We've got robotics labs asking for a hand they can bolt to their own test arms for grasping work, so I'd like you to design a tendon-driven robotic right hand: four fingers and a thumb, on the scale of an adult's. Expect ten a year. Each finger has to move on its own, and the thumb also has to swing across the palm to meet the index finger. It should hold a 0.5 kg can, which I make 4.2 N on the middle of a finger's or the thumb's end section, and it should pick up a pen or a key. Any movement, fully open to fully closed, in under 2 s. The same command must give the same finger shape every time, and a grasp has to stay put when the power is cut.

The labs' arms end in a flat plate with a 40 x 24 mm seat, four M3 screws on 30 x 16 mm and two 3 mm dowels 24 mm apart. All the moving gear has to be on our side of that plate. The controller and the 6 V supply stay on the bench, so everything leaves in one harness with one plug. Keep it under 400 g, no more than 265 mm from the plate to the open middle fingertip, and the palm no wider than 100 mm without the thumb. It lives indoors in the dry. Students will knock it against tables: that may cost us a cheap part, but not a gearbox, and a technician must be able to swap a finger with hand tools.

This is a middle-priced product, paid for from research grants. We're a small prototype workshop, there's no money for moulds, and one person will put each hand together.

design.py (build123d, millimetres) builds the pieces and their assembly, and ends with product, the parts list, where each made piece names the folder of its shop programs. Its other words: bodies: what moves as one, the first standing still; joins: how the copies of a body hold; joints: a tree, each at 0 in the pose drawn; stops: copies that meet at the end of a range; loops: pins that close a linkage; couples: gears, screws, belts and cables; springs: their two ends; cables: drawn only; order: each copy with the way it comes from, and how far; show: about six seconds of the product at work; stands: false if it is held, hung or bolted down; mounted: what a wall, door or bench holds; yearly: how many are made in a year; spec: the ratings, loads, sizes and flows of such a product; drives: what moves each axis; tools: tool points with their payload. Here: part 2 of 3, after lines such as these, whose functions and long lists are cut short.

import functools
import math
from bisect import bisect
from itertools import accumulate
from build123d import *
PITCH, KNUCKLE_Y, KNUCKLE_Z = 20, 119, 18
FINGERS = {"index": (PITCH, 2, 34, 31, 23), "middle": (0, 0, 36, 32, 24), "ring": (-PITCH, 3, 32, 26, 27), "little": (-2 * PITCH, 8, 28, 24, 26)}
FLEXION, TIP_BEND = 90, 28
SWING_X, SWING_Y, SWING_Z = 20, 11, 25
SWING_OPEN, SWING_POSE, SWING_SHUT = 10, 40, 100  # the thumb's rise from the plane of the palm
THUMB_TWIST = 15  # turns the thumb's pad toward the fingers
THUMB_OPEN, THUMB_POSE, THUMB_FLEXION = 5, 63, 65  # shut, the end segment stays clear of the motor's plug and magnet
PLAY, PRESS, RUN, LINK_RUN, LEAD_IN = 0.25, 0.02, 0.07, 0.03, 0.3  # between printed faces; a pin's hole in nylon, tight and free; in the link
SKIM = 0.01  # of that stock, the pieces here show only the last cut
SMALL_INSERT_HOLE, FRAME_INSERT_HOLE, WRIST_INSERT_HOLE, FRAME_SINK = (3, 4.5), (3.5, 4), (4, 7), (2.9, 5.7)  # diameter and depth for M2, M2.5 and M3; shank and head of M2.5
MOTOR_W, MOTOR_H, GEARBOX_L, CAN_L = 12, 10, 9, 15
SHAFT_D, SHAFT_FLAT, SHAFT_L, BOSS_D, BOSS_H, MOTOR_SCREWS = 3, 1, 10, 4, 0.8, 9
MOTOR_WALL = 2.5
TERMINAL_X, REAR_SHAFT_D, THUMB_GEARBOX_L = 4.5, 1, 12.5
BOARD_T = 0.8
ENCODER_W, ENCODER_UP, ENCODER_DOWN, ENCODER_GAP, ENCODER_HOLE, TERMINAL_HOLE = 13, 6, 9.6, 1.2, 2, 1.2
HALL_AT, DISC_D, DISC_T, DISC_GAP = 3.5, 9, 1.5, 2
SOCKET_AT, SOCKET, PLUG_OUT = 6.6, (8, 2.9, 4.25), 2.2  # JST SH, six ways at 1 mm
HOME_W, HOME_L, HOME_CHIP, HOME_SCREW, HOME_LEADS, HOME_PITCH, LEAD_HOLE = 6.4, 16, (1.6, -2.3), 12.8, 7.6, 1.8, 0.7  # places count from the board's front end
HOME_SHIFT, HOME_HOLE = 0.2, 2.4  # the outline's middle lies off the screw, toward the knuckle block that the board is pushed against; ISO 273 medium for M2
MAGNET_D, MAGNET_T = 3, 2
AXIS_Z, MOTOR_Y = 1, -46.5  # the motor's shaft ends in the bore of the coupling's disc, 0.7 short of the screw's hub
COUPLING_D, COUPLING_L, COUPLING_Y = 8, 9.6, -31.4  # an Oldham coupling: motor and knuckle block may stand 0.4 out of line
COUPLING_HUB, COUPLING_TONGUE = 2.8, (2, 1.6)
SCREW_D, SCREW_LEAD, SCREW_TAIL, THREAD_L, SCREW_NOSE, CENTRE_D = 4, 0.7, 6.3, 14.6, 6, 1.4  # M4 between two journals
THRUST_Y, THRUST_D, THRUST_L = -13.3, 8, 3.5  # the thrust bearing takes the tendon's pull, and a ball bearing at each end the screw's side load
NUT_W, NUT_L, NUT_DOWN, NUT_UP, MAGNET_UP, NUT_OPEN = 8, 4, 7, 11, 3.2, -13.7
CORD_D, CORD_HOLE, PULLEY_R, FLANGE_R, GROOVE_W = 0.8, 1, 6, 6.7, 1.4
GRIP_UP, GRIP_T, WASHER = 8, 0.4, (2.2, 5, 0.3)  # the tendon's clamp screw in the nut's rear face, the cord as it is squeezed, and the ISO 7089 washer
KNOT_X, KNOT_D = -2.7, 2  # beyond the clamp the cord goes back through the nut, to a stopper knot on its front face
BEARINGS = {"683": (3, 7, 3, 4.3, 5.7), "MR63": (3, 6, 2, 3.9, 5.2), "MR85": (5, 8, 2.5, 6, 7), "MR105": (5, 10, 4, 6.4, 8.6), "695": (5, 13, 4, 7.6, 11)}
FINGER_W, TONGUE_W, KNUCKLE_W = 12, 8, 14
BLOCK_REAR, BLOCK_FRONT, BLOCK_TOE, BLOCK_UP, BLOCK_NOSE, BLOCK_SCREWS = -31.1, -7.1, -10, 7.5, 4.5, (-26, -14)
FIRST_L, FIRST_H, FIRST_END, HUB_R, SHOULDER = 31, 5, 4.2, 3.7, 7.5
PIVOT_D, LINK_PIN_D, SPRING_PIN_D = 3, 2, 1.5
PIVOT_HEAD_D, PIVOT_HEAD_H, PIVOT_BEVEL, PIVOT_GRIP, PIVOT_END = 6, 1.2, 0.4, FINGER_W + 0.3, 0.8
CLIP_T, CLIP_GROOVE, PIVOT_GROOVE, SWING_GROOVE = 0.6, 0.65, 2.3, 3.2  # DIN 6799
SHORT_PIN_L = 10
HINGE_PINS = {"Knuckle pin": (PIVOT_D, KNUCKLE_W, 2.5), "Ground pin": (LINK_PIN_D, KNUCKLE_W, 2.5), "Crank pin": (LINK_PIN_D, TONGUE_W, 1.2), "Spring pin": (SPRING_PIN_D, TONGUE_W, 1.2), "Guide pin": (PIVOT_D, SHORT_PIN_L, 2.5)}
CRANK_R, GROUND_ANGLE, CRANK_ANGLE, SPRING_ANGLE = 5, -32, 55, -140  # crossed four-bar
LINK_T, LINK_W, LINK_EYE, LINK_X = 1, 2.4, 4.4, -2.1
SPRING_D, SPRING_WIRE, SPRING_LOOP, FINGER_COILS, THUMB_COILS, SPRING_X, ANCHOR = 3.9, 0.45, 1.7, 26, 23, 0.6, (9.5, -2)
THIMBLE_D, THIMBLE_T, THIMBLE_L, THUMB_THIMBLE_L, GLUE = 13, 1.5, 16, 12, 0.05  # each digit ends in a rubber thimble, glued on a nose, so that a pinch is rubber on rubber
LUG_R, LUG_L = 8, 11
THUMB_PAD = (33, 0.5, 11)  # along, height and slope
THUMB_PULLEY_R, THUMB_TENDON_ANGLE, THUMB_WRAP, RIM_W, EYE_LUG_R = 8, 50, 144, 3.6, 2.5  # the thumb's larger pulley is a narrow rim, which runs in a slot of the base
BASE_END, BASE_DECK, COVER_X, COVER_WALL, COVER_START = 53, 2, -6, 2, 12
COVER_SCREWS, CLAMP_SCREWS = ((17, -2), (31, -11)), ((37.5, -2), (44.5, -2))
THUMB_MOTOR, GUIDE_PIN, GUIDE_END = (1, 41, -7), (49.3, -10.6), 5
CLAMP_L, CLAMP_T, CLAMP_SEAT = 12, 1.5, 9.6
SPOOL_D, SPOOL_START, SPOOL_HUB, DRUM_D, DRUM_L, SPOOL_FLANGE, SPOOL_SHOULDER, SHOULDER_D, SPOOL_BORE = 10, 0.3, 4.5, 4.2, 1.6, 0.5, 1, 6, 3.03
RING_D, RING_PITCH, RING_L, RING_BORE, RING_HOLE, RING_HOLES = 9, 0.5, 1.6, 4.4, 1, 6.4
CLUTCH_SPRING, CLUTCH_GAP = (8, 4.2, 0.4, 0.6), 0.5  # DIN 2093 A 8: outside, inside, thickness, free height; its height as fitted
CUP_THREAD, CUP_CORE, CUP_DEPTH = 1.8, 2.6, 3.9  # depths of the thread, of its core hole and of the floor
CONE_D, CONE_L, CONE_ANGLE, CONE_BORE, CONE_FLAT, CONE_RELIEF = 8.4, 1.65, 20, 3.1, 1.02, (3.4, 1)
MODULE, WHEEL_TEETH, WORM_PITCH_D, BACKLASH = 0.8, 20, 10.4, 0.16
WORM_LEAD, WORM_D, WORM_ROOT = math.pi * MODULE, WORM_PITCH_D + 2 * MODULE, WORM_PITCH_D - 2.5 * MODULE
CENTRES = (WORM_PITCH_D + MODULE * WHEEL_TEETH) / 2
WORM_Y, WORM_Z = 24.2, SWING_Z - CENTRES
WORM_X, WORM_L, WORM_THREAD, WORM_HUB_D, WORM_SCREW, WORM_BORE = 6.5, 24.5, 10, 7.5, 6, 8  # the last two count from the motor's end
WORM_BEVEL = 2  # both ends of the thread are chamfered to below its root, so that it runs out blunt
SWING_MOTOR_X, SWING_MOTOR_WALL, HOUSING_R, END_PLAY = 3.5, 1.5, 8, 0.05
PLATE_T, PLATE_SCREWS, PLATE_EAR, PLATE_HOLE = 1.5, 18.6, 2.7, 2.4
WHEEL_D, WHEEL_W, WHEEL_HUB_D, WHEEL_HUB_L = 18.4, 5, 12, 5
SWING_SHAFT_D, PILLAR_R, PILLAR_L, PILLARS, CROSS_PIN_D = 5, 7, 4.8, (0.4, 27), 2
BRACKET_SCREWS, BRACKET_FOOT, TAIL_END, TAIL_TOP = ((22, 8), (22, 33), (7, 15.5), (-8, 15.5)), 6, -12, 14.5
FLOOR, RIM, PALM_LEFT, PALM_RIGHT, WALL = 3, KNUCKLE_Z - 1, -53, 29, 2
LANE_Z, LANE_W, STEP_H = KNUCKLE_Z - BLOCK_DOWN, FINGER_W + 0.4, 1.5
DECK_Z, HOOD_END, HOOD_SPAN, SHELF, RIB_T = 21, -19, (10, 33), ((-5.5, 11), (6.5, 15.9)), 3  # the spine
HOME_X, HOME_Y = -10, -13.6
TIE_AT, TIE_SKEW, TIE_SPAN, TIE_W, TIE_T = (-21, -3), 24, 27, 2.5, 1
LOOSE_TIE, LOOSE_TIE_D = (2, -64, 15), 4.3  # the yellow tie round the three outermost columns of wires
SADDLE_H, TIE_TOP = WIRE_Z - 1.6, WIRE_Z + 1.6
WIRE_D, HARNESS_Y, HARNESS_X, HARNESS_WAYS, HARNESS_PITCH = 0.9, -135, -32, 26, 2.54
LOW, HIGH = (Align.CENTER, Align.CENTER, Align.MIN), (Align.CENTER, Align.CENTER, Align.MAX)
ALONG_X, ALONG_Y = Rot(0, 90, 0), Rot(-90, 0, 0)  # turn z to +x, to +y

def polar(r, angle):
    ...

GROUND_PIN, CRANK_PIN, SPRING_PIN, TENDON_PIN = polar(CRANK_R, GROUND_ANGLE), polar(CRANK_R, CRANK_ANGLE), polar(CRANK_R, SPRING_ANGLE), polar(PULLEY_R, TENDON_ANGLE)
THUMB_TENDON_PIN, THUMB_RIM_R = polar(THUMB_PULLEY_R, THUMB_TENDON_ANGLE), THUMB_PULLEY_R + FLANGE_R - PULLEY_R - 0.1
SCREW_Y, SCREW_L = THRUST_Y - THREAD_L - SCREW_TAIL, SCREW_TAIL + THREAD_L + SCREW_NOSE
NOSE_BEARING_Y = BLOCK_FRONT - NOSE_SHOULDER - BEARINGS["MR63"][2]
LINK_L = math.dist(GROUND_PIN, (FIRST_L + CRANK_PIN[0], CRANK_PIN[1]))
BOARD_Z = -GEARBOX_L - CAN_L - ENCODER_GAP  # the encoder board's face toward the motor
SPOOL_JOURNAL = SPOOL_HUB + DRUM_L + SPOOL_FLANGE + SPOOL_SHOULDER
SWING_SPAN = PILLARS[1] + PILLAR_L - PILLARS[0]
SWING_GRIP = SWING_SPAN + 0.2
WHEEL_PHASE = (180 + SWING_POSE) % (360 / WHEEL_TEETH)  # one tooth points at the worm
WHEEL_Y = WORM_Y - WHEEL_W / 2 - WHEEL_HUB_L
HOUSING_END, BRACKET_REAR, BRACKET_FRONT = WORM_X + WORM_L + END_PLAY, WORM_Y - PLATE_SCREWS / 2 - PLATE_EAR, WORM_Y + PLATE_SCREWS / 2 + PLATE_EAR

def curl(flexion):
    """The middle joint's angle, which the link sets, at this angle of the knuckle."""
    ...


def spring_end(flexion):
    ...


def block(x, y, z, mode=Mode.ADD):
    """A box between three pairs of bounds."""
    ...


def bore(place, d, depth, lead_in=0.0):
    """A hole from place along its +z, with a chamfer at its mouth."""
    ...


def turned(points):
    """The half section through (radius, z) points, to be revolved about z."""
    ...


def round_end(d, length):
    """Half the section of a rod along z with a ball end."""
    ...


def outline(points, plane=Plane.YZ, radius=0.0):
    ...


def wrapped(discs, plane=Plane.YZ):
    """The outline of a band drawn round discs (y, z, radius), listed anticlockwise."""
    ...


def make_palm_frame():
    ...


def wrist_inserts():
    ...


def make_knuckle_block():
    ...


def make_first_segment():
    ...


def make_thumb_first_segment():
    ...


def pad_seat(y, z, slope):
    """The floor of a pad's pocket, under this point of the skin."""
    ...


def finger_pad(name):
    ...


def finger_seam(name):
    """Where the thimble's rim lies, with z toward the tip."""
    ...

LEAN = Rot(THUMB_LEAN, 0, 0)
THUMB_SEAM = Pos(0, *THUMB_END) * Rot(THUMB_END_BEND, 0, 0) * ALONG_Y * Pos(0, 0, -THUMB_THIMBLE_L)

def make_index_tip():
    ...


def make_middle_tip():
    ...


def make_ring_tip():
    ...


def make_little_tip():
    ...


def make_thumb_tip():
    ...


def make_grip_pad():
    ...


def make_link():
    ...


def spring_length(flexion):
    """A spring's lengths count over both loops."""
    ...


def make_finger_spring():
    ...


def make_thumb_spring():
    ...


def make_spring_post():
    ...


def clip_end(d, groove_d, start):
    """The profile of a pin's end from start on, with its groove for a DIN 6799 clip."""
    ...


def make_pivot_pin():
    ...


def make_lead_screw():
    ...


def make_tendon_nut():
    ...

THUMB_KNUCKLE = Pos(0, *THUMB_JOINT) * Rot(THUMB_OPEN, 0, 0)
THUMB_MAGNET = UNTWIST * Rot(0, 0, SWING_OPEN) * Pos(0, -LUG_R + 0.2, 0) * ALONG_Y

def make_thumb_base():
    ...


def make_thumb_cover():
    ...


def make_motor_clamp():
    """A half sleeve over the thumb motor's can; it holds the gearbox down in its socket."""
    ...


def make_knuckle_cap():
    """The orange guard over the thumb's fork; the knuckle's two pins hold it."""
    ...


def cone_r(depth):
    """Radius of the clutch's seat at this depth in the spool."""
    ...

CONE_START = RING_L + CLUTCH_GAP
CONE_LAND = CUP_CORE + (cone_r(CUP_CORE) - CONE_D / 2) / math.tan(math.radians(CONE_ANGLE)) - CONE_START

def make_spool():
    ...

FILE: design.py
def make_clutch_cone():
    with BuildPart() as cone:
        revolve(turned([(0, 0), (CONE_D / 2, 0), (CONE_D / 2, CONE_LAND), (cone_r(CONE_START + CONE_L), CONE_L), (0, CONE_L)]), Axis.Z)
        with BuildSketch():  # for the N20's D shaft; the flat runs out into the cutter's reliefs
            Circle(CONE_BORE / 2)
            with Locations((0, CONE_FLAT)):
                Rectangle(CONE_BORE, CONE_BORE, align=(Align.CENTER, Align.MIN), mode=Mode.SUBTRACT)
            with Locations((0, CONE_FLAT - CONE_RELIEF[1] / 2)):
                SlotOverall(*CONE_RELIEF)
        extrude(amount=CONE_L, mode=Mode.SUBTRACT)
    return cone.part


def make_clutch_ring():
    with BuildPart() as nut:
        Cylinder(RING_D / 2, RING_L, align=LOW)  # M9 x 0.5
        Hole(RING_BORE / 2)
        with GridLocations(RING_HOLES, 0, 2, 1):  # for a pin driver
            Hole(RING_HOLE / 2)
    return nut.part


# ---- Swing drive
WORM_AXIS = Pos(0, WORM_Y, WORM_Z) * ALONG_X
PLATE_DISCS = [(0, 0, HOUSING_R), (PLATE_SCREWS / 2, 0, PLATE_EAR), (0, 0, HOUSING_R), (-PLATE_SCREWS / 2, 0, PLATE_EAR)]


def make_thumb_bracket():
    """The worm's housing and the thumb's two pillars. Its tail reaches under the palm's spine."""
    (_, seat_d, seat_l, _, ring_d), (_, worm_seat_d, _, _, worm_ring_d) = BEARINGS["MR105"], BEARINGS["695"]
    left, right, ears = SWING_X - PILLAR_R, SWING_X + PILLAR_R, HOUSING_END - SMALL_INSERT_HOLE[1] - 1
    face = HOUSING_END + SKIM  # the plate's face is milled with the bearings' shoulder, in one set-up; the two set the worm's end play
    with BuildPart() as bracket:
        block((left, right), (PILLARS[0], BRACKET_FRONT), (FLOOR, FLOOR + BRACKET_FOOT))
        block((TAIL_END, face), (BRACKET_REAR, WORM_Y - MOTOR_H / 2 - 0.4), (FLOOR, TAIL_TOP))
        with Locations(Pos(SWING_MOTOR_X, 0, 0) * WORM_AXIS):  # housing
            Cylinder(HOUSING_R, face - SWING_MOTOR_X, align=LOW)
        block((SWING_MOTOR_X, face), (WORM_Y - HOUSING_R, WORM_Y + HOUSING_R), (FLOOR, WORM_Z))
        block((ears, face), (WORM_Y, BRACKET_FRONT), (FLOOR, TAIL_TOP))
        for y in PILLARS:
            with BuildSketch(Plane.XZ.offset(-y)):
                with Locations((SWING_X, SWING_Z)):
                    Circle(PILLAR_R)
                    Rectangle(2 * PILLAR_R, SWING_Z - FLOOR, align=(Align.CENTER, Align.MAX))
            extrude(amount=-PILLAR_L)
        bore(Pos(face, 0, 0) * WORM_AXIS * Rot(180, 0, 0), worm_seat_d - SKIM, face - WORM_X - SKIM, LEAD_IN)  # both bearings are located in one bore, and the motor's boss in a smaller one in line with it
        bore(Pos(WORM_X - 0.4, 0, 0) * WORM_AXIS, worm_ring_d, 0.4 + SKIM)
        bore(Pos(SWING_MOTOR_X, 0, 0) * WORM_AXIS, BOSS_D + 0.02 - SKIM, WORM_X - SWING_MOTOR_X, LEAD_IN)
        for side in (-1, 1):
            bore(Pos(SWING_MOTOR_X, 0, side * MOTOR_SCREWS / 2) * WORM_AXIS, 1.8, SWING_MOTOR_WALL)
            bore(Pos(SWING_MOTOR_X + SWING_MOTOR_WALL, 0, side * MOTOR_SCREWS / 2) * WORM_AXIS, 3.5, WORM_X + SKIM - SWING_MOTOR_X - SWING_MOTOR_WALL)
            bore(Pos(face, side * PLATE_SCREWS / 2, 0) * WORM_AXIS * Rot(180, 0, 0), SMALL_INSERT_HOLE[0], SMALL_INSERT_HOLE[1] + SKIM)
        bore(Pos(SWING_X, PILLARS[0] + PILLAR_L, SWING_Z) * ALONG_Y, 2 * LUG_R + 0.8, WHEEL_Y + WHEEL_HUB_L - PILLARS[0] - PILLAR_L)
        block((WORM_X + WORM_SCREW - 1.5, right - 0.2), (WHEEL_Y + WHEEL_HUB_L - 1, PILLARS[1]), (WORM_Z + 3, SWING_Z), Mode.SUBTRACT)  # window for the wheel, and for the key of the worm's screw
        bore(Pos(SWING_X, WHEEL_Y + WHEEL_HUB_L - 1, SWING_Z) * ALONG_Y, WHEEL_D + 0.8, PILLARS[1] - WHEEL_Y - WHEEL_HUB_L + 1)
        for place in (Pos(SWING_X, PILLARS[0], SWING_Z) * ALONG_Y, Pos(SWING_X, PILLARS[1] + PILLAR_L, SWING_Z) * Rot(90, 0, 0)):
            bore(place, seat_d - PRESS - SKIM, seat_l, LEAD_IN)
            bore(place, ring_d, PILLAR_L)
        for at in BRACKET_SCREWS:
            bore(Pos(*at, FLOOR), *FRAME_INSERT_HOLE)
    return bracket.part


def make_worm_plate():
    """It bears on the outer ring of the worm's bearing; with it off, worm and motor come out."""
    with BuildPart() as plate:
        extrude(wrapped(PLATE_DISCS, Plane.XY), amount=PLATE_T, dir=(0, 0, 1))
        Hole(BEARINGS["695"][4] / 2)
        with GridLocations(PLATE_SCREWS, 0, 2, 1):
            Hole(PLATE_HOLE / 2)
    return plate.part


SWING_HOME = Pos(SHELF[0][1], SWING_Y, DECK_Z) * Rot(0, 0, -90)
SWING_PINS = (SWING_Y - PILLARS[0], WHEEL_Y + WHEEL_HUB_L / 2 - PILLARS[0])


def make_swing_shaft():
    rear = [(r, -z) for r, z in reversed(clip_end(SWING_SHAFT_D, SWING_GROOVE, 0))]
    with BuildPart() as shaft:
        revolve(turned([*rear, *clip_end(SWING_SHAFT_D, SWING_GROOVE, SWING_GRIP)]), Axis.Z)
        for z in SWING_PINS:
            bore(Pos(-SWING_SHAFT_D, 0, z) * ALONG_X, CROSS_PIN_D, 2 * SWING_SHAFT_D)
    return shaft.part


def gap_width(r):
    """Width of the worm's groove at radius r."""
    return WORM_LEAD / 2 + BACKLASH / 2 + 2 * (r - WORM_PITCH_D / 2) * math.tan(math.radians(20))


WORM_START = SWING_X - WORM_X - WORM_THREAD / 2


def make_worm():
    r, root, hub, hole, end = WORM_D / 2, WORM_ROOT / 2, WORM_HUB_D / 2, SHAFT_D / 2 + 0.015, WORM_START + WORM_THREAD
    journal, journal_l, drill = BEARINGS["695"][0] / 2, BEARINGS["695"][2], SHAFT_D / 2 - 0.1
    section_ = outline([(root, -gap_width(root) / 2), (r + 0.1, -gap_width(r + 0.1) / 2), (r + 0.1, gap_width(r + 0.1) / 2), (root, gap_width(root) / 2)], Plane.XZ)
    turn = Solid.sweep(section_.face(), Wire([Edge.make_helix(WORM_LEAD, WORM_LEAD, root)]), is_frenet=True)
    with BuildPart() as worm:
        revolve(turned([(hole + LEAD_IN, 0), (journal - LEAD_IN, 0), (journal, LEAD_IN), (journal, journal_l), (hub, journal_l), (hub, WORM_START),
                        (r - WORM_BEVEL, WORM_START), (r, WORM_START + WORM_BEVEL), (r, end - WORM_BEVEL), (r - WORM_BEVEL, end), (hub, end),
                        (hub, WORM_L - journal_l), (journal, WORM_L - journal_l), (journal, WORM_L - LEAD_IN), (journal - LEAD_IN, WORM_L), (0, WORM_L),
                        (0, WORM_BORE + 1 + 0.6 * drill), (drill, WORM_BORE + 1), (drill, WORM_BORE), (hole, WORM_BORE), (hole, LEAD_IN)]), Axis.Z)
        for k in range(-2, 3):
            add(Pos(0, 0, SWING_X - WORM_X + (k - 0.25) * WORM_LEAD) * turn, mode=Mode.SUBTRACT)
        bore(Pos(0, 0, WORM_SCREW) * ALONG_Y, 2.5, hub)  # M2.5
    return worm.part


# ---- Boards, bare
def make_encoder_board():
    with BuildPart() as board:
        with BuildSketch():
            with Locations((0, (ENCODER_UP - ENCODER_DOWN) / 2)):
                RectangleRounded(ENCODER_W, ENCODER_UP + ENCODER_DOWN, 1.5)
            Circle(ENCODER_HOLE / 2, mode=Mode.SUBTRACT)
            with GridLocations(2 * TERMINAL_X, 0, 2, 1):
                Circle(TERMINAL_HOLE / 2, mode=Mode.SUBTRACT)
        extrude(amount=BOARD_T)
    return board.part


def make_home_board():
    with BuildPart() as board:
        with BuildSketch():
            with Locations((HOME_SHIFT, 0)):
                RectangleRounded(HOME_W, HOME_L, 1, align=(Align.CENTER, Align.MAX))
            with Locations((0, -HOME_SCREW)):
                Circle(HOME_HOLE / 2, mode=Mode.SUBTRACT)
            with Locations((0, -HOME_LEADS)), GridLocations(HOME_PITCH, 0, 3, 1):
                Circle(LEAD_HOLE / 2, mode=Mode.SUBTRACT)
        extrude(amount=BOARD_T)
    return board.part


# ---- Bought parts
def tooth_space(z):
    """What the worm's thread sweeps out of the wheel in a plane z off its middle, as the two roll together."""
    worm_r, wheel_r = WORM_PITCH_D / 2, CENTRES - WORM_PITCH_D / 2
    deepest = math.sqrt((WORM_D / 2) ** 2 - z * z) - worm_r
    flank = lambda side, depth: side * (WORM_LEAD + BACKLASH - gap_width(math.hypot(worm_r + depth, z))) / 2 + WORM_LEAD * math.atan2(z, worm_r + depth) / math.tau

    def contact(side, depth):
        along = 0.01 * depth / (flank(side, depth) - flank(side, depth + 0.01))
        return Vector(wheel_r - depth, along).rotate(Axis.Z, math.degrees((flank(side, depth) - along) / wheel_r))

    with BuildSketch(Plane.XY.offset(z)) as space:
        with BuildLine():
            left, right = (Spline([contact(side, depth) for depth in (-1.2, -0.7, -0.2, 0.8 * deepest)]) for side in (-1, 1))
            Polyline(left @ 1, *((edge @ 1).normalized() * (wheel_r - deepest - MODULE / 4) for edge in (left, right)), right @ 1)
            Line(left @ 0, right @ 0)
        make_face()
    return space.sketch


def make_worm_wheel():
    """Throated: rim and teeth wrap round the worm, which touches them along lines."""
    with BuildPart() as gap:
        loft([tooth_space(k * (WHEEL_W + 0.2) / 4) for k in range(-2, 3)])
    with BuildPart() as wheel:
        with BuildSketch(Plane.XZ):
            with Locations((0, -WHEEL_HUB_L / 2)):
                Rectangle(WHEEL_HUB_D / 2, WHEEL_HUB_L + WHEEL_W, align=(Align.MIN, Align.CENTER))
            Rectangle(WHEEL_D / 2, WHEEL_W, align=(Align.MIN, Align.CENTER))
            with Locations((CENTRES, 0)):
                Circle(WORM_PITCH_D / 2 - MODULE, mode=Mode.SUBTRACT)
        revolve(axis=Axis.Z)
        with PolarLocations(0, WHEEL_TEETH, WHEEL_PHASE + 180 / WHEEL_TEETH):
            add(gap.part, mode=Mode.SUBTRACT)
        bore(Pos(0, 0, -WHEEL_W / 2 - WHEEL_HUB_L), SWING_SHAFT_D + 0.02, WHEEL_HUB_L + WHEEL_W, LEAD_IN)
        bore(Pos(-WHEEL_HUB_D, 0, -(WHEEL_W + WHEEL_HUB_L) / 2) * ALONG_X, CROSS_PIN_D, 2 * WHEEL_HUB_D)
    return wheel.part


def make_coupling_hub():
    with BuildPart() as hub:
        Cylinder(COUPLING_D / 2, COUPLING_HUB + COUPLING_TONGUE[1], align=LOW)
        with Locations(Pos(0, 0, COUPLING_HUB) * Rot(0, 0, 45)), GridLocations(COUPLING_D + COUPLING_TONGUE[0], 0, 2, 1):
            Box(COUPLING_D, COUPLING_D, COUPLING_HUB, align=LOW, mode=Mode.SUBTRACT)
        bore(Pos(0, 0, 0), SHAFT_D + 0.02, COUPLING_L, LEAD_IN)
        bore(Pos(0, 0, COUPLING_HUB / 2) * ALONG_Y, 2, COUPLING_D / 2)  # M2
    return hub.part


def make_coupling_disc():
    length, (width, depth) = COUPLING_L - 2 * COUPLING_HUB, COUPLING_TONGUE
    with BuildPart() as disc:
        Cylinder(COUPLING_D / 2, length, align=LOW)
        Hole(SHAFT_D / 2 + 0.5)
        with Locations(Rot(0, 0, 45), Pos(0, 0, length - depth) * Rot(0, 0, -45)):
            Box(width, COUPLING_D + 1, depth, align=LOW, mode=Mode.SUBTRACT)
    return disc.part


def make_tendon_turn():
    """The tendon's end: its turn under the washer, its way back through the nut, and its stopper knot."""
    with BuildPart() as turn:
        with BuildSketch():
            Circle(WASHER[0] / 2 + CORD_D)
            Rectangle(CORD_D / 2 - KNOT_X + 0.1, CORD_D + 0.2, align=(Align.MAX, Align.CENTER))
            Rectangle(CORD_D, GRIP_UP - PULLEY_R + AXIS_Z - CORD_D / 2, align=(Align.CENTER, Align.MIN))
            Circle(WASHER[0] / 2, mode=Mode.SUBTRACT)
        extrude(amount=GRIP_T)
        with Locations((KNOT_X, 0, 0)):
            Cylinder(CORD_D / 2, NUT_L, align=HIGH)
        with Locations((KNOT_X, 0, -NUT_L)):
            Cylinder(KNOT_D / 2, KNOT_D, align=HIGH)
        fillet(turn.edges().filter_by(GeomType.CIRCLE).filter_by(lambda edge: abs(edge.radius - KNOT_D / 2) < 0.01), KNOT_D / 5)
    return turn.part


def make_thimble(length):
    with BuildPart() as thimble:
        revolve(round_end(THIMBLE_D, length), Axis.Z)
        revolve(round_end(THIMBLE_D - 2 * THIMBLE_T, length - THIMBLE_T), Axis.Z, mode=Mode.SUBTRACT)
    return thimble.part


def make_clutch_spring():
    """DIN 2093, as it is unloaded."""
    outside, inside, thickness, height = CLUTCH_SPRING
    with BuildPart() as spring:
        revolve(turned([(outside / 2, 0), (outside / 2, thickness), (inside / 2, height), (inside / 2, height - thickness)]), Axis.Z)
    return spring.part


def thrust_rings():
    """The shaft's washer with the caged balls, and the housing's washer."""
    return ring(SHAFT_D + 0.02, THRUST_D - 0.2, THRUST_L - 1), ring(SHAFT_D + 0.2, THRUST_D, 1)


def make_gearbox(length=GEARBOX_L):
    with BuildPart() as gearbox:
        for z, t in ((0, 1.5), (1 - length, 1)):
            with BuildSketch(Plane.XY.offset(z)):
                RectangleRounded(MOTOR_W, MOTOR_H, 0.6)
            extrude(amount=-t)
        block((-MOTOR_W / 2, MOTOR_W / 2), (-MOTOR_H / 2, MOTOR_H / 2), (3.6 - length, 4.2 - length))
        with Locations((4.5, -3.5, 0), (-4.5, 3.5, 0)):
            Cylinder(1.2, length, align=HIGH)
        Cylinder(BOSS_D / 2, BOSS_H, align=LOW)
        bore(Pos(0, 0, -2), SHAFT_D + 0.06, 3)
        for side in (-1, 1):
            bore(Pos(side * MOTOR_SCREWS / 2, 0, -2), 1.6, 2)
    return gearbox.part


def make_gear_cluster():
    with BuildPart() as gears:  # the first stages
        with BuildSketch(Plane.XY.offset(1 - GEARBOX_L)):
            with Locations((1.8, 1.8), (-1.8, -1.8)):
                Circle(2.6)
                with PolarLocations(2.7, 12):
                    Rectangle(0.6, 0.6)
        extrude(amount=2.6)
    return gears.part


def make_motor_can():
    end = -GEARBOX_L - CAN_L
    with BuildPart() as can:
        with BuildSketch(Plane.XY.offset(-GEARBOX_L)):
            Circle(MOTOR_W / 2)
            Rectangle(MOTOR_W + 1, MOTOR_H, mode=Mode.INTERSECT)
        extrude(amount=-CAN_L)
        with Locations((0, 0, end)):
            Cylinder(2.5, ENCODER_GAP, align=HIGH)  # rear bearing
            Cylinder(REAR_SHAFT_D / 2, ENCODER_GAP + BOARD_T + DISC_GAP + DISC_T, align=HIGH)
            with GridLocations(2 * TERMINAL_X, 0, 2, 1):
                Box(0.4, 1, ENCODER_GAP + BOARD_T + 0.6, align=HIGH)
    return can.part


def make_motor_shaft():
    with BuildPart() as shaft:
        with BuildSketch(Plane.XY.offset(-4.6)):  # the last gear
            Circle(3.1)
            with PolarLocations(3.2, 16):
                Rectangle(0.6, 0.6)
        extrude(amount=2.9)
        with Locations((0, 0, SHAFT_L)):
            Cylinder(SHAFT_D / 2, SHAFT_L + 2, align=HIGH)
        block((-2, 2), (SHAFT_FLAT, 2), (BOSS_H + 0.2, SHAFT_L), Mode.SUBTRACT)
    return shaft.part


def ring(inside, outside, length):
    with BuildPart() as part:
        Cylinder(outside / 2, length, align=LOW)
        if inside:
            Hole(inside / 2)
    return part.part


def bearing_rings(name):
    d, outside, width, inner_d, outer_d = BEARINGS[name]
    return ring(d, inner_d, width), ring(inner_d + 0.1, outside, width)


def make_motor_socket():
    with BuildPart() as socket:
        Box(*SOCKET, align=LOW)
        block((-3.3, 3.3), (-1, 1), (1.2, SOCKET[2]), Mode.SUBTRACT)
    return socket.part


def make_motor_plug():
    with BuildPart() as plug:
        block((-3.3 - PRESS, 3.3 + PRESS), (-1, 1), (1.2, SOCKET[2]))  # friction lock
        block((-3.5, 3.5), (-1.4, 1.4), (SOCKET[2], SOCKET[2] + PLUG_OUT))
    return plug.part


def make_harness_plug():
    with BuildPart() as plug:
        half = HARNESS_WAYS * HARNESS_PITCH / 2
        block((-half, half), (-14, 0), (0, 2 * HARNESS_PITCH))
        block((-2, 2), (-14, -8), (2 * HARNESS_PITCH, 2 * HARNESS_PITCH + 1))  # key
    return plug.part


def make_cable_tie():
    with BuildPart() as tie:
        with BuildSketch(Plane.XZ):
            with Locations((0, (TIE_TOP + 0.2 + TIE_T) / 2)):
                band = Rectangle(TIE_SPAN + 2 * TIE_T, TIE_TOP + TIE_T - 0.2)
            fillet(band.vertices().group_by(Axis.Y)[-1], 5)
            offset(amount=-TIE_T, mode=Mode.SUBTRACT)
        extrude(amount=TIE_W / 2, both=True)
        block((TIE_SPAN / 2 - 2, TIE_SPAN / 2 + 1.6), (-2.3, 2.3), (TIE_TOP - 10, TIE_TOP - 5))  # head
    return tie.part


def make_loose_tie():
    r = LOOSE_TIE_D / 2
    with BuildPart() as tie:
        Cylinder(r + TIE_T, TIE_W)
        Hole(r)
        block((-2, 2), (r + 0.2, r + 3.5), (-2.2, 2.2))  # head
        block((-0.5, 0.5), (r + 3.5, r + 6), (-TIE_W / 2, TIE_W / 2))  # cut end
    return tie.part


def key_socket(af, depth):
    with BuildSketch(Plane.XY.offset(-depth)) as key:
        RegularPolygon(af / 2, 6, major_radius=False)
    return key.sketch


def pan_screw(d, length):
    """ISO 7045."""
    r, h = d, 0.8 * d
    with BuildPart() as screw:
        revolve(turned([(0, -length), (0.38 * d, -length), (d / 2, 0.12 * d - length), (d / 2, 0), (r, 0), (r, 0.45 * h), (0.85 * r, 0.8 * h), (0.6 * r, h), (0, h)]), Axis.Z)
        with Locations((0, 0, h)), PolarLocations(0, 2, angular_range=180):
            Box(1.1 * d, 0.25 * d, 0.6 * h, align=HIGH, mode=Mode.SUBTRACT)
    return screw.part


def countersunk_screw(d, length):
    """ISO 10642."""
    with BuildPart() as screw:
        revolve(turned([(0, -length), (0.4 * d, -length), (d / 2, 0.1 * d - length), (d / 2, -0.62 * d), (1.12 * d, 0), (0, 0)]), Axis.Z)
        extrude(key_socket(0.6 * d, 1.1), amount=1.1, mode=Mode.SUBTRACT)
    return screw.part


def set_screw(d, length):
    """ISO 4026."""
    with BuildPart() as screw:
        revolve(turned([(0, -length), (0.38 * d, -length), (d / 2, 0.12 * d - length), (d / 2, 0), (0, 0)]), Axis.Z)
        extrude(key_socket(0.5 * d, 1.2), amount=1.2, mode=Mode.SUBTRACT)
    return screw.part


def hinge_pin(d, length, knurl):
    """A hardened pin with a straight knurl at the end that goes in last."""
    with BuildPart() as pin:
        Cylinder(d / 2, length, align=LOW)
        chamfer(pin.edges().filter_by(GeomType.CIRCLE), d / 10)
        with Locations((0, 0, d / 10)), PolarLocations(d / 2, 6):
            Box(0.05, 0.15, knurl - d / 10, align=LOW)
    return pin.part


def insert(d, length):
    with BuildPart() as part:
        Cylinder(d / 2 + 0.5, length, align=HIGH)
        Hole(d / 2)
    return part.part


def e_clip(groove, outside):
    """DIN 6799."""
    with BuildPart() as clip:
        with BuildSketch():
            Circle(outside / 2)
            Circle(groove / 2, mode=Mode.SUBTRACT)
            Rectangle(outside, 0.84 * groove, align=(Align.MIN, Align.CENTER), mode=Mode.SUBTRACT)
        extrude(amount=CLIP_T)
    return clip.part


def make_cross_pin():
    """ISO 8752."""
    with BuildPart() as pin:
        Cylinder(CROSS_PIN_D / 2, WHEEL_HUB_D, align=HIGH)
        Hole(CROSS_PIN_D / 2 - 0.4)
        block((-0.1, 0.1), (-CROSS_PIN_D, 0), (-WHEEL_HUB_D, 0), Mode.SUBTRACT)
    return pin.part


# ---- Places. Digits 1 to 5: index, middle, ring, little, thumb. Motors 1 to 6: the same, then the swing
DIGITS = [*FINGERS, "thumb"]
FLEXED = [*(row[4] for row in FINGERS.values()), THUMB_POSE]
FORWARD = Plane((0, 0, 0), (-1, 0, 0), (0, 1, 0)).location  # z along the finger, y up
FLIP = Rot(180, 0, 0)
HINGE = Pos(SWING_X, 0, SWING_Z) * Rot(0, -SWING_POSE, 0) * Plane((0, 0, 0), (0, 0, 1), (0, 1, 0)).location
THUMB = HINGE * Pos(0, 0, SWING_Y) * Rot(0, THUMB_TWIST, 0)
BLOCKS = [Pos(x, KNUCKLE_Y - back, KNUCKLE_Z) for x, back, *_ in FINGERS.values()]
KNUCKLES = [*BLOCKS, THUMB * THUMB_KNUCKLE]
FIRSTS = [place * Rot(angle, 0, 0) for place, angle in zip(KNUCKLES, FLEXED)]
TIPS = [place * Pos(0, FIRST_L, 0) * Rot(curl(angle), 0, 0) for place, angle in zip(FIRSTS, FLEXED)]
AXES = [place * Pos(0, 0, AXIS_Z) * FORWARD for place in BLOCKS]
NUTS = [axis * Pos(0, 0, NUT_OPEN - NUT_L - PULLEY_R * math.radians(angle)) for axis, angle in zip(AXES, FLEXED)]
GRIPS = [nut * Pos(0, GRIP_UP, 0) * FLIP for nut in NUTS]
COUPLINGS = [axis * Pos(0, 0, COUPLING_Y - COUPLING_L) for axis in AXES]
HUBS = [place * end for place in COUPLINGS for end in (Location(), Pos(0, 0, COUPLING_L) * Rot(0, 180, 0))]
PADS = [tip * seat for tip, seat in zip(TIPS, (*map(finger_pad, FINGERS), LEAN * pad_seat(*THUMB_PAD)))]
THIMBLES = [tip * seam for tip, seam in zip(TIPS, (*map(finger_seam, FINGERS), LEAN * THUMB_SEAM))]
MOTORS = [*(axis * Pos(0, 0, MOTOR_Y) for axis in AXES), THUMB * Plane(THUMB_MOTOR, (0, -1, 0), (0, 0, -1)).location, Pos(SWING_MOTOR_X, WORM_Y, WORM_Z) * ALONG_X]
SHAFTS = [*MOTORS[:5], MOTORS[5] * Rot(0, 0, 90)]
CANS = [*MOTORS[:4], MOTORS[4] * Pos(0, 0, GEARBOX_L - THUMB_GEARBOX_L), MOTORS[5]]
ENCODERS = [can * Pos(0, 0, BOARD_Z) * Rot(0, 180, 0) for can in CANS]
SOCKETS = [board * Pos(0, -SOCKET_AT, BOARD_T) for board in ENCODERS]
HOMES = [*(place * Pos(HOME_X + 0.5, HOME_Y, RIM - KNUCKLE_Z) for place in BLOCKS), SWING_HOME]
SPOOL = MOTORS[4] * Pos(0, 0, SPOOL_START)
WORM = SHAFTS[5] * Pos(0, 0, WORM_X - SWING_MOTOR_X)
SWING_SHAFT = HINGE * Pos(0, 0, PILLARS[0])
SWING_BEARINGS = [SWING_SHAFT, SWING_SHAFT * Pos(0, 0, SWING_SPAN - BEARINGS["MR105"][2])]
WORM_BEARINGS = [WORM, WORM * Pos(0, 0, WORM_L - BEARINGS["695"][2])]


def point(place, x=0.0, y=0.0, z=0.0):
    return (place * Pos(x, y, z)).position


def way(place, x, y, z):
    return point(place, x, y, z) - place.position


def aimed(place, start, end):
    """At (y, z) start in a digit's plane, with y toward end."""
    return place * Pos(0, *start) * Rot(math.degrees(math.atan2(end[1] - start[1], end[0] - start[0])), 0, 0)


def link_place(first, angle):
    y, z = polar(CRANK_R, CRANK_ANGLE + curl(angle))
    return aimed(first, polar(CRANK_R, GROUND_ANGLE - angle), (FIRST_L + y, z)) * Pos(LINK_X - LINK_T / 2, 0, 0) * Plane.YZ.location


LINKS = [link_place(first, angle) for first, angle in zip(FIRSTS, FLEXED)]
SPRINGS = [aimed(first, spring_end(angle), ANCHOR) * Pos(SPRING_X, -SPRING_PIN_D / 2 - SPRING_WIRE, 0) * ALONG_Y for first, angle in zip(FIRSTS, FLEXED)]


def sideways(place, at, x):
    return place * Pos(x, *at) * ALONG_X

if __name__ == "__main__":
    block_, first, link, pivot, finger_spring = make_knuckle_block(), make_first_segment(), make_link(), make_pivot_pin(), make_finger_spring()
    screw, nut, post, pad, encoder, home = make_lead_screw(), make_tendon_nut(), make_spring_post(), make_grip_pad(), make_encoder_board(), make_home_board()
    gearbox, gears, can, shaft, socket, plug = make_gearbox(), make_gear_cluster(), make_motor_can(), make_motor_shaft(), make_motor_socket(), make_motor_plug()
    (inner_683, outer_683), (inner_63, outer_63), (inner_85, outer_85), (inner_105, outer_105), (inner_695, outer_695) = (bearing_rings(name) for name in BEARINGS)
    thimble, hub, cross, (thrust_race, thrust_seat) = make_thimble(THIMBLE_L), make_coupling_hub(), make_coupling_disc(), thrust_rings()
    disc, magnet, cord_turn, washer = ring(REAR_SHAFT_D, DISC_D, DISC_T), ring(0, MAGNET_D, MAGNET_T), make_tendon_turn(), ring(*WASHER)
    motor_screw, swing_screw, short_screw, cover_screw, frame_screw = pan_screw(1.6, 4), pan_screw(1.6, 3), pan_screw(2, 4), pan_screw(2, 5), countersunk_screw(2.5, 6)
    grub, hub_grub, insert_2, insert_25, insert_3 = set_screw(2.5, 3), set_screw(2, 3), insert(2, 3), insert(2.5, 3), insert(3, 6)
    clip, swing_clip, cross_pin = e_clip(PIVOT_GROOVE, 6), e_clip(SWING_GROOVE, 7), make_cross_pin()
    knuckle_pin, ground_pin, crank_pin, spring_pin, short_pin = (hinge_pin(*size) for size in HINGE_PINS.values())
    pin_ends = [*[-KNUCKLE_W / 2] * 4, FINGER_W / 2 - KNUCKLE_W]
    frame_holes = [*(Pos(point(place).X, point(place).Y + y, LANE_Z - FLOOR) for place in BLOCKS for y in BLOCK_SCREWS), *(Pos(*at, 0) for at in BRACKET_SCREWS)]
    cover_holes = [sideways(THUMB, at, COVER_X) * FLIP for at in COVER_SCREWS]
    clamp_holes = [sideways(THUMB, at, CLAMP_SEAT) for at in CLAMP_SCREWS]
    home_holes = [place * Pos(0, -HOME_SCREW, 0) for place in HOMES]
    plate_holes = [Pos(HOUSING_END, side * PLATE_SCREWS / 2, 0) * WORM_AXIS for side in (-1, 1)]
    assembly = Compound(children=[
        Location() * make_palm_frame(),  # Palm frame-1
        *[place * block_ for place in BLOCKS],  # Knuckle block
        *[place * first for place in FIRSTS[:4]],  # First segment
        TIPS[0] * make_index_tip(),  # Index tip-1
        TIPS[1] * make_middle_tip(),  # Middle tip-1
        TIPS[2] * make_ring_tip(),  # Ring tip-1
        TIPS[3] * make_little_tip(),  # Little tip-1
        Location() * make_thumb_bracket(),  # Thumb bracket-1
        THUMB * make_thumb_base(),  # Thumb base-1
        THUMB * make_thumb_cover(),  # Thumb cover-1
        THUMB * make_motor_clamp(),  # Motor clamp-1
        THUMB * make_knuckle_cap(),  # Knuckle cap-1
        FIRSTS[4] * make_thumb_first_segment(),  # Thumb first segment-1
        TIPS[4] * make_thumb_tip(),  # Thumb tip-1
        *[place * pad for place in PADS],  # Grip pad
        *[place * thimble for place in THIMBLES[:4]],  # Finger thimble
        THIMBLES[4] * make_thimble(THUMB_THIMBLE_L),  # Thumb thimble-1
        *[place * link for place in LINKS],  # Link
        *[place * finger_spring for place in SPRINGS[:4]],  # Finger spring
        SPRINGS[4] * make_thumb_spring(),  # Thumb spring-1
        *[place * Pos(SPRING_X, ANCHOR[0], FIRST_H) * FLIP * post for place in FIRSTS],  # Spring post
        *[sideways(place, (FIRST_L, 0), FINGER_W / 2) * FLIP * pivot for place in FIRSTS],  # Pivot pin
        *[sideways(place, (FIRST_L, 0), FINGER_W / 2 - PIVOT_GRIP) * FLIP * clip for place in FIRSTS],  # Pivot clip
        *[sideways(place, (0, 0), x) * knuckle_pin for place, x in zip(KNUCKLES, pin_ends)],  # Knuckle pin
        *[sideways(place, GROUND_PIN, x) * ground_pin for place, x in zip(KNUCKLES, pin_ends)],  # Ground pin
        *[sideways(place, CRANK_PIN, -TONGUE_W / 2) * crank_pin for place in TIPS],  # Crank pin
        *[sideways(place, SPRING_PIN, -TONGUE_W / 2) * spring_pin for place in TIPS],  # Spring pin
        *[sideways(place, at, -TONGUE_W / 2) * crank_pin for place, at in zip(FIRSTS, [*[TENDON_PIN] * 4, THUMB_TENDON_PIN])],  # Tendon pin
        *[place * cord_turn for place in GRIPS],  # Tendon turn
        *[place * Pos(0, 0, GRIP_T) * washer for place in GRIPS],  # Tendon washer
        *[place * Pos(0, 0, GRIP_T + WASHER[2]) * short_screw for place in GRIPS],  # Tendon screw
        *[place * hub for place in HUBS],  # Coupling hub
        *[place * Pos(0, 0, COUPLING_HUB) * cross for place in COUPLINGS],  # Coupling disc
        *[place * Pos(0, COUPLING_D / 2, COUPLING_HUB / 2) * ALONG_Y * hub_grub for place in HUBS],  # Hub screw
        WORM * Pos(0, SHAFT_FLAT + 3, WORM_SCREW) * ALONG_Y * grub,  # Set screw-1
        *[axis * Pos(0, 0, SCREW_Y) * screw for axis in AXES],  # Lead screw
        *[place * nut for place in NUTS],  # Tendon nut
        *[place * Pos(NUT_W / 2, MAGNET_UP, NUT_L / 2) * Rot(0, -90, 0) * magnet for place in NUTS],  # Home magnet
        THUMB * THUMB_MAGNET * magnet,  # Home magnet-5
        *[axis * Pos(0, 0, BLOCK_REAR) * inner_683 for axis in AXES],  # Tail bearing inner
        *[axis * Pos(0, 0, BLOCK_REAR) * outer_683 for axis in AXES],  # Tail bearing outer
        *[axis * Pos(0, 0, NOSE_BEARING_Y) * inner_63 for axis in AXES],  # Nose bearing inner
        *[axis * Pos(0, 0, NOSE_BEARING_Y) * outer_63 for axis in AXES],  # Nose bearing outer
        *[axis * Pos(0, 0, THRUST_Y) * thrust_race for axis in AXES],  # Thrust bearing race
        *[axis * Pos(0, 0, THRUST_Y + THRUST_L - 1) * thrust_seat for axis in AXES],  # Thrust bearing seat
        *[place * gearbox for place in MOTORS[:4]],  # Finger gearbox
        *[place * gears for place in MOTORS[:4]],  # Finger gears
        *[place * can for place in MOTORS[:4]],  # Finger motor
        *[place * shaft for place in SHAFTS[:4]],  # Finger motor shaft
        MOTORS[4] * make_gearbox(THUMB_GEARBOX_L),  # Thumb gearbox-1
        CANS[4] * gears,  # Thumb gears-1
        CANS[4] * can,  # Thumb motor-1
        SHAFTS[4] * shaft,  # Thumb motor shaft-1
        MOTORS[5] * gearbox,  # Swing gearbox-1
        MOTORS[5] * gears,  # Swing gears-1
        MOTORS[5] * can,  # Swing motor-1
        SHAFTS[5] * shaft,  # Swing motor shaft-1
        *[place * Pos(side * MOTOR_SCREWS / 2, 0, MOTOR_WALL) * motor_screw for place in MOTORS[:4] for side in (-1, 1)],  # Motor screw
        *[MOTORS[5] * Pos(side * MOTOR_SCREWS / 2, 0, SWING_MOTOR_WALL) * swing_screw for side in (-1, 1)],  # Swing motor screw
        *[place * encoder for place in ENCODERS],  # Encoder board
        *[place * Pos(0, 0, BOARD_T + DISC_GAP) * disc for place in ENCODERS],  # Encoder magnet
        *[place * socket for place in SOCKETS],  # Motor socket
        *[place * plug for place in SOCKETS],  # Motor plug
        *[place * home for place in HOMES],  # Home board
        *[place * Pos(0, 0, BOARD_T) * short_screw for place in home_holes],  # Board screw
        SPOOL * make_spool(),  # Spool-1
        SPOOL * Pos(0, 0, CONE_START) * make_clutch_cone(),  # Clutch cone-1
        SPOOL * Pos(0, 0, RING_L + (CLUTCH_GAP - CLUTCH_SPRING[3]) / 2) * make_clutch_spring(),  # Clutch spring-1
        SPOOL * make_clutch_ring(),  # Clutch ring-1
        SPOOL * Pos(0, 0, SPOOL_JOURNAL) * inner_85,  # Spool bearing inner-1
        SPOOL * Pos(0, 0, SPOOL_JOURNAL) * outer_85,  # Spool bearing outer-1
        sideways(THUMB, GUIDE_PIN, GUIDE_END - SHORT_PIN_L) * short_pin,  # Guide pin-1
        *[place * Pos(0, 0, COVER_WALL) * cover_screw for place in cover_holes],  # Cover screw
        *[place * Pos(0, 0, CLAMP_T) * short_screw for place in clamp_holes],  # Clamp screw
        WORM * make_worm(),  # Worm-1
        *[place * inner_695 for place in WORM_BEARINGS],  # Worm bearing inner
        *[place * outer_695 for place in WORM_BEARINGS],  # Worm bearing outer
        Pos(HOUSING_END, 0, 0) * WORM_AXIS * Rot(0, 0, 90) * make_worm_plate(),  # Worm plate-1
        *[place * Pos(0, 0, PLATE_T) * cover_screw for place in plate_holes],  # Plate screw
        HINGE * Pos(0, 0, WORM_Y) * make_worm_wheel(),  # Worm wheel-1
        SWING_SHAFT * make_swing_shaft(),  # Swing shaft-1
        *[SWING_SHAFT * Pos(0, 0, z) * swing_clip for z in (SWING_GRIP, -CLIP_T)],  # Swing clip
        *[SWING_SHAFT * Pos(WHEEL_HUB_D / 2, 0, z) * ALONG_X * cross_pin for z in SWING_PINS],  # Cross pin
        *[place * inner_105 for place in SWING_BEARINGS],  # Swing bearing inner
        *[place * outer_105 for place in SWING_BEARINGS],  # Swing bearing outer
        *[place * FLIP * frame_screw for place in frame_holes],  # Frame screw
        *[place * Pos(0, 0, FLOOR) * FLIP * insert_25 for place in frame_holes],  # Frame insert
        *[place * insert_2 for place in (*home_holes, *cover_holes, *clamp_holes, *plate_holes)],  # Small insert
        *[place * insert_3 for place in wrist_inserts()],  # Wrist insert
        Pos(*TIE_AT, 0) * Rot(0, 0, TIE_SKEW) * make_cable_tie(),  # Cable tie-1
        Pos(*LOOSE_TIE) * FORWARD * make_loose_tie(),  # Loose tie-1
        Pos(HARNESS_X, HARNESS_Y, 0) * make_harness_plug(),  # Harness plug-1
    ])


# ---- The product
def named(piece, *numbers):
    return [f"{piece}-{n}" for n in numbers]


def made(name, material, finish, **more):
    return {name: {"folder": name.lower().replace(" ", "_"), "material": material, "finish": finish, **more}}


def thread(male, d, pitch, start, end):
    return {"male": male, "d": d, "pitch": pitch, "from": start, "to": end}


def gearmotor(use, sold_as, gearbox_grams=2.5):
    holes = [thread(False, 1.6, 0.35, [x, 0, 0], [x, 0, -1.5]) for x in (-MOTOR_SCREWS / 2, MOTOR_SCREWS / 2)]
    return {f"{use} gearbox": {"bought": sold_as, "material": "brass", "finish": "brass", "grams": gearbox_grams, "threads": holes},
            f"{use} gears": {"bought": sold_as, "material": "steel", "finish": "steel", "grams": 0.8},
            f"{use} motor": {"bought": sold_as, "material": "steel", "finish": "zinc steel", "grams": 5.2},
            f"{use} motor shaft": {"bought": sold_as, "material": "steel", "finish": "steel", "grams": 1}}


BLACK, OLDHAM = "#1b1b1d plastic", "Oldham coupling 8 x 9.6, bores 3, 0.5 N m, 0.4 offset"
pieces = {}
for name in ("Palm frame", "Knuckle block", "First segment", "Thumb first segment", "Index tip", "Middle tip", "Ring tip", "Little tip", "Thumb bracket", "Thumb base", "Thumb cover", "Motor clamp", "Thumb tip"):
    pieces |= made(name, "PA12", BLACK)
pieces |= {
    **made("Knuckle cap", "PA12", "#d08420 plastic"),
    **made("Link", "stainless steel 304", "stainless steel"),
    **made("Finger spring", "spring steel", "steel"),
    **made("Thumb spring", "spring steel", "steel"),
    **made("Pivot pin", "stainless steel 303", "stainless steel"),
    **made("Swing shaft", "stainless steel 303", "stainless steel"),
    **made("Spring post", "stainless steel 303", "stainless steel"),
    **made("Worm plate", "stainless steel 304", "stainless steel"),
    **made("Grip pad", "rubber NBR", "black rubber"),
    **made("Spool", "phosphor bronze", "bronze", threads=[thread(False, RING_D, RING_PITCH, [0, 0, 0], [0, 0, CUP_THREAD])]),
    **made("Clutch cone", "steel C45", "steel"),
    **made("Clutch ring", "stainless steel 303", "stainless steel", threads=[thread(True, RING_D, RING_PITCH, [0, 0, 0], [0, 0, RING_L])]),
    **made("Lead screw", "free-cutting steel 11SMnPb30", "blackened steel", threads=[thread(True, SCREW_D, SCREW_LEAD, [0, 0, SCREW_TAIL], [0, 0, SCREW_TAIL + THREAD_L])]),
    **made("Tendon nut", "nickel silver", "nickel", threads=[thread(False, SCREW_D, SCREW_LEAD, [0, 0, 0], [0, 0, NUT_L])]),
    **made("Worm", "free-cutting steel 11SMnPb30", "steel"),
    **made("Encoder board", "FR4", "black plastic"),
    **made("Home board", "FR4", "black plastic"),
    **gearmotor("Finger", "micro metal gear motor N20 high power, 6 V 1.5 A, gearbox 50:1, 650 rpm, rear shaft"),
    **gearmotor("Thumb", "micro metal gear motor N20 high power, 6 V 1.5 A, gearbox 1000:1, 33 rpm, rear shaft", 3.5),
    **gearmotor("Swing", "micro metal gear motor N20 high power, 6 V 1.5 A, gearbox 100:1, 330 rpm, rear shaft"),
    "Encoder magnet": {"bought": "ferrite magnet disc 9 x 1 x 1.5, 14 poles", "material": "ferrite", "finish": "#77797c plastic", "grams": 0.4},
    "Motor socket": {"bought": "JST SH socket BM06B-SRSS-TB, 6 ways, 1 A", "material": "PA6", "finish": "white plastic", "grams": 0.15},
    "Motor plug": {"bought": "JST SH plug SHR-06V-S-B, 6 ways, 1 A", "material": "PA6", "finish": "white plastic", "grams": 0.1},
    "Harness plug": {"bought": "keyed crimp plug 2 x 26, 2.54 mm pitch, 3 A", "material": "PA6", "finish": "black plastic", "grams": 8},
    "Cable tie": {"bought": "cable tie 2.5 x 160, nylon, 80 N", "material": "pa66", "finish": "#2a8fe0 plastic", "grams": 0.3, "flexible": True},
    "Loose tie": {"bought": "cable tie 2.5 x 100, nylon, 80 N", "material": "pa66", "finish": "#e8e020 plastic", "grams": 0.1, "flexible": True},
    "Tendon turn": {"bought": "braided Vectran cord 0.8 mm, 700 N: the tendon's turn under its washer, and its stopper knot", "material": "cord", "finish": "black fabric", "grams": 0.02},
    **{f"{use} thimble": {"bought": f"round-ended rubber end cap, NBR 50 Shore A, bore {THIMBLE_D - 2 * THIMBLE_T:g}, wall {THIMBLE_T}, {length} long", "material": "rubber NBR", "finish": "black rubber", "grams": grams}
       for use, length, grams in (("Finger", THIMBLE_L, 1), ("Thumb", THUMB_THIMBLE_L, 0.75))},
    "Clutch spring": {"bought": "disc spring DIN 2093 A, 8 x 4.2 x 0.4, 210 N", "material": "spring steel 51CrV4", "finish": "phosphated, dark grey", "grams": 0.11, "flexible": True},
    "Coupling hub": {"bought": OLDHAM, "material": "aluminium 6061-T6", "finish": "aluminium", "grams": 0.35, "threads": [thread(False, 2, 0.4, [0, COUPLING_D / 2, COUPLING_HUB / 2], [0, SHAFT_D / 2, COUPLING_HUB / 2])]},
    "Coupling disc": {"bought": OLDHAM, "material": "acetal (POM)", "finish": "white plastic", "grams": 0.15},
    "Worm wheel": {"bought": "throated worm wheel, module 0.8, 20 teeth, one start, right hand, phosphor bronze, bore 5, hub with a 2 mm pin hole", "material": "phosphor bronze", "finish": "bronze", "grams": 12},
    "Cross pin": {"bought": "slotted spring pin ISO 8752 2 x 12, heavy duty, 2.82 kN", "material": "spring steel", "finish": "oiled spring steel", "grams": 0.18, "flexible": True},
    **{f"Thrust bearing {part}": {"bought": "thrust ball bearing F3-8M 3 x 8 x 3.5, 590 N static", "material": "steel", "finish": "steel", "grams": grams} for part, grams in (("race", 0.5), ("seat", 0.3))},
    **{f"{use} bearing {side}": {"bought": f"ball bearing {name}{shields} " + " x ".join(map(str, BEARINGS[name][:3])), "material": "steel", "finish": "steel", "grams": grams}
       for use, name, shields, both in (("Nose", "MR63", "", (0.07, 0.15)), ("Spool", "MR85", "ZZ", (0.17, 0.17)), ("Swing", "MR105", "ZZ", (0.35, 0.9))) for side, grams in zip(("inner", "outer"), both)},
    **{name: {"bought": f"hinge pin {d} x {length}, hardened steel, knurled at one end", "material": "steel", "finish": "steel", "grams": round(0.0062 * d * d * length, 2)}
       for name, (d, length, _) in {**HINGE_PINS, "Tendon pin": HINGE_PINS["Crank pin"]}.items()},
    # All screws go in with a removable thread locker; pivots, lead screws and their open bearings, nuts' toes, the clutch's cone and the worm are greased.
    **{name: {"bought": size} for name, size in {
        "Tail bearing inner": "BEARING 683", "Tail bearing outer": "BEARING 683", "Worm bearing inner": "BEARING 695", "Worm bearing outer": "BEARING 695",
        "Motor screw": "ISO7045 M1.6x4", "Swing motor screw": "ISO7045 M1.6x3", "Board screw": "ISO7045 M2x4", "Clamp screw": "ISO7045 M2x4", "Cover screw": "ISO7045 M2x5", "Plate screw": "ISO7045 M2x5",
        "Tendon screw": "ISO7045 M2x4", "Tendon washer": "ISO7089 M2", "Frame screw": "ISO10642 M2.5x6", "Set screw": "ISO4026 M2.5x3", "Hub screw": "ISO4026 M2x3",
        "Frame insert": "INSERT M2.5x3", "Small insert": "INSERT M2x3", "Wrist insert": "INSERT M3x6",
        "Pivot clip": "DIN6799 2.3", "Swing clip": "DIN6799 3.2", "Home magnet": "MAGNET 3x2"}.items()},
}

FIRST_COPIES = [*named("First segment", 1, 2, 3, 4), "Thumb first segment-1"]
TIP_COPIES = [f"{name.capitalize()} tip-1" for name in DIGITS]
SPRING_COPIES = [*named("Finger spring", 1, 2, 3, 4), "Thumb spring-1"]
THIMBLE_COPIES = [*named("Finger thimble", 1, 2, 3, 4), "Thumb thimble-1"]
FORK_COPIES = [*named("Knuckle block", 1, 2, 3, 4), "Thumb base-1"]
PIN_COPIES = [[f"Knuckle pin-{n}", f"Ground pin-{n}"] for n in (1, 2, 3, 4, 5)]
MOTOR_COPIES = [[f"{use} {part}-{n}" for part in ("gearbox", "gears", "motor", "motor shaft")] for use, n in (("Finger", 1), ("Finger", 2), ("Finger", 3), ("Finger", 4), ("Thumb", 1), ("Swing", 1))]
BRACKET_FIXINGS = range(9, 9 + len(BRACKET_SCREWS))
ROOTS = ["palm"] * 4 + ["thumb base"]

bodies = {"palm": ["Palm frame-1"],
          "thumb base": ["Thumb base-1", "Thumb cover-1", "Motor clamp-1", "Knuckle cap-1", *PIN_COPIES[4], "Guide pin-1", *MOTOR_COPIES[4][:3], "Encoder board-5", "Encoder magnet-5", "Motor socket-5", "Motor plug-5", "Spool bearing outer-1", "Home magnet-5",
                         *named("Cover screw", 1, 2), *named("Clamp screw", 1, 2), *named("Small insert", 6, 7, 8, 9), "Worm wheel-1", "Swing shaft-1", *named("Swing clip", 1, 2), *named("Cross pin", 1, 2), *named("Swing bearing inner", 1, 2)],
          "spool": ["Spool-1", "Clutch cone-1", "Clutch spring-1", "Clutch ring-1", "Thumb motor shaft-1", "Spool bearing inner-1"],
          "worm": ["Worm-1", "Swing motor shaft-1", "Set screw-1", *named("Worm bearing inner", 1, 2)]}
joints = [{"name": "thumb swing", "type": "hinge", "on": "palm", "moves": "thumb base", "at": point(THUMB), "axis": [0, -1, 0], "range": [SWING_OPEN - SWING_POSE, SWING_SHUT - SWING_POSE]},
          {"name": "worm", "type": "hinge", "on": "palm", "moves": "worm", "at": point(WORM), "axis": [1, 0, 0]},
          {"name": "spool", "type": "hinge", "on": "thumb base", "moves": "spool", "at": point(SPOOL), "axis": way(SPOOL, 0, 0, 1)}]
couples = [{"follows": "worm", "drive": "thumb swing", "ratio": -WHEEL_TEETH, "between": ["Worm-1", "Worm wheel-1"]},
           {"follows": "spool", "drive": "thumb knuckle", "ratio": -2 * THUMB_PULLEY_R / (DRUM_D + CORD_D), "cable": True}]
joins = [["Swing bearing outer-1", "Thumb bracket-1", "press"], ["Swing bearing outer-2", "Thumb bracket-1", "press"], *([copy, "Worm-1", "press"] for copy in named("Worm bearing inner", 1, 2)),
         ["Spool bearing outer-1", "Thumb base-1", "press"], ["Spool bearing inner-1", "Spool-1", "press"], ["Guide pin-1", "Thumb base-1", "press"], ["Home magnet-5", "Thumb base-1", "glue"],
         ["Cross pin-1", "Swing shaft-1", "press"], ["Cross pin-1", "Thumb base-1", "press"], ["Cross pin-2", "Swing shaft-1", "press"], ["Cross pin-2", "Worm wheel-1", "press"],
         *([clip, "Swing shaft-1", "snap"] for clip in named("Swing clip", 1, 2)), ["Cable tie-1", "Palm frame-1", "tie"], *([pin, "Knuckle cap-1", "press"] for pin in PIN_COPIES[4])]
INSERTS = {"Palm frame-1": named("Small insert", 1, 2, 3, 4, 5) + named("Wrist insert", 1, 2, 3, 4), "Thumb bracket-1": named("Small insert", 10, 11) + named("Frame insert", *BRACKET_FIXINGS), "Thumb base-1": named("Small insert", 6, 7, 8, 9),
           **{f"Knuckle block-{n}": named("Frame insert", 2 * n - 1, 2 * n) for n in (1, 2, 3, 4)}}
joins += [[copy, host, "press"] for host, copies in INSERTS.items() for copy in copies]  # knurled and melted in
loops, springs, stops = [], [], [{"joint": "thumb knuckle", "at": THUMB_FLEXION - THUMB_POSE, "between": [FIRST_COPIES[4], "Thumb base-1"]}]
for n, (_, _, can_, _) in enumerate(MOTOR_COPIES, 1):
    joins += [[f"Encoder board-{n}", can_, "solder"], [f"Motor socket-{n}", f"Encoder board-{n}", "solder"], [f"Encoder magnet-{n}", can_, "press"], [f"Motor plug-{n}", f"Motor socket-{n}", "press"]]
for k, name in enumerate(DIGITS):
    n, axis = k + 1, way(KNUCKLES[k], 1, 0, 0)
    bodies |= {f"{name} first": [FIRST_COPIES[k], f"Tendon pin-{n}", f"Spring post-{n}", f"Pivot pin-{n}", f"Pivot clip-{n}", SPRING_COPIES[k]], f"{name} tip": [TIP_COPIES[k], f"Crank pin-{n}", f"Spring pin-{n}", f"Grip pad-{n}", THIMBLE_COPIES[k]], f"{name} link": [f"Link-{n}"]}
    joints += [{"name": f"{name} knuckle", "type": "hinge", "on": ROOTS[k], "moves": f"{name} first", "at": point(KNUCKLES[k]), "axis": axis, "range": [-FLEXED[k], (FLEXION if name in FINGERS else THUMB_FLEXION) - FLEXED[k]]},
               {"name": f"{name} curl", "type": "hinge", "on": f"{name} first", "moves": f"{name} tip", "at": point(TIPS[k]), "axis": axis},
               {"name": f"{name} link", "type": "hinge", "on": ROOTS[k], "moves": f"{name} link", "at": point(LINKS[k], z=LINK_T / 2), "axis": axis}]
    stops.append({"joint": f"{name} knuckle", "at": -FLEXED[k], "between": [FIRST_COPIES[k], PIN_COPIES[k][1]]})  # they meet one degree further on
    loops.append({"between": [f"{name} link", f"{name} tip"], "at": point(LINKS[k], LINK_L, 0, LINK_T / 2), "axis": axis})
    springs.append({"copy": SPRING_COPIES[k], "from": [f"{name} tip", point(SPRINGS[k])], "to": [f"{name} first", point(SPRINGS[k], z=spring_length(FLEXED[k]))]})
    joins += [*([pin, FORK_COPIES[k], "press"] for pin in PIN_COPIES[k]), [f"Crank pin-{n}", TIP_COPIES[k], "press"], [f"Spring pin-{n}", TIP_COPIES[k], "press"], [f"Pivot clip-{n}", f"Pivot pin-{n}", "snap"],
              *([f"{pin}-{n}", FIRST_COPIES[k], "press"] for pin in ("Pivot pin", "Tendon pin", "Spring post")), *([rubber, TIP_COPIES[k], "glue"] for rubber in (f"Grip pad-{n}", THIMBLE_COPIES[k]))]
for k, name in enumerate(FINGERS):
    n, per_degree = k + 1, PULLEY_R * math.radians(1)
    bodies |= {f"{name} screw": [*(f"{piece}-{n}" for piece in ("Lead screw", "Coupling disc", "Finger motor shaft", "Tail bearing inner", "Nose bearing inner", "Thrust bearing race")), *named("Coupling hub", 2 * n - 1, 2 * n), *named("Hub screw", 2 * n - 1, 2 * n)],
               f"{name} nut": [f"{piece}-{n}" for piece in ("Tendon nut", "Home magnet", "Tendon turn", "Tendon washer", "Tendon screw")]}
    joints += [{"name": f"{name} screw", "type": "hinge", "on": "palm", "moves": f"{name} screw", "at": point(COUPLINGS[k]), "axis": [0, 1, 0]},
               {"name": f"{name} nut", "type": "slide", "on": "palm", "moves": f"{name} nut", "at": point(NUTS[k]), "axis": [0, -1, 0], "range": [-FLEXED[k] * per_degree, (FLEXION - FLEXED[k]) * per_degree]}]
    couples += [{"follows": f"{name} nut", "drive": f"{name} knuckle", "ratio": per_degree, "cable": True},
                {"follows": f"{name} screw", "drive": f"{name} nut", "ratio": 360 / SCREW_LEAD, "between": [f"Lead screw-{n}", f"Tendon nut-{n}"]}]
    joins += [*([f"{end} bearing outer-{n}", FORK_COPIES[k], "press"] for end in ("Tail", "Nose")), [f"Home magnet-{n}", f"Tendon nut-{n}", "glue"]]  # the screw slides in the inner rings, so they take none of the pull
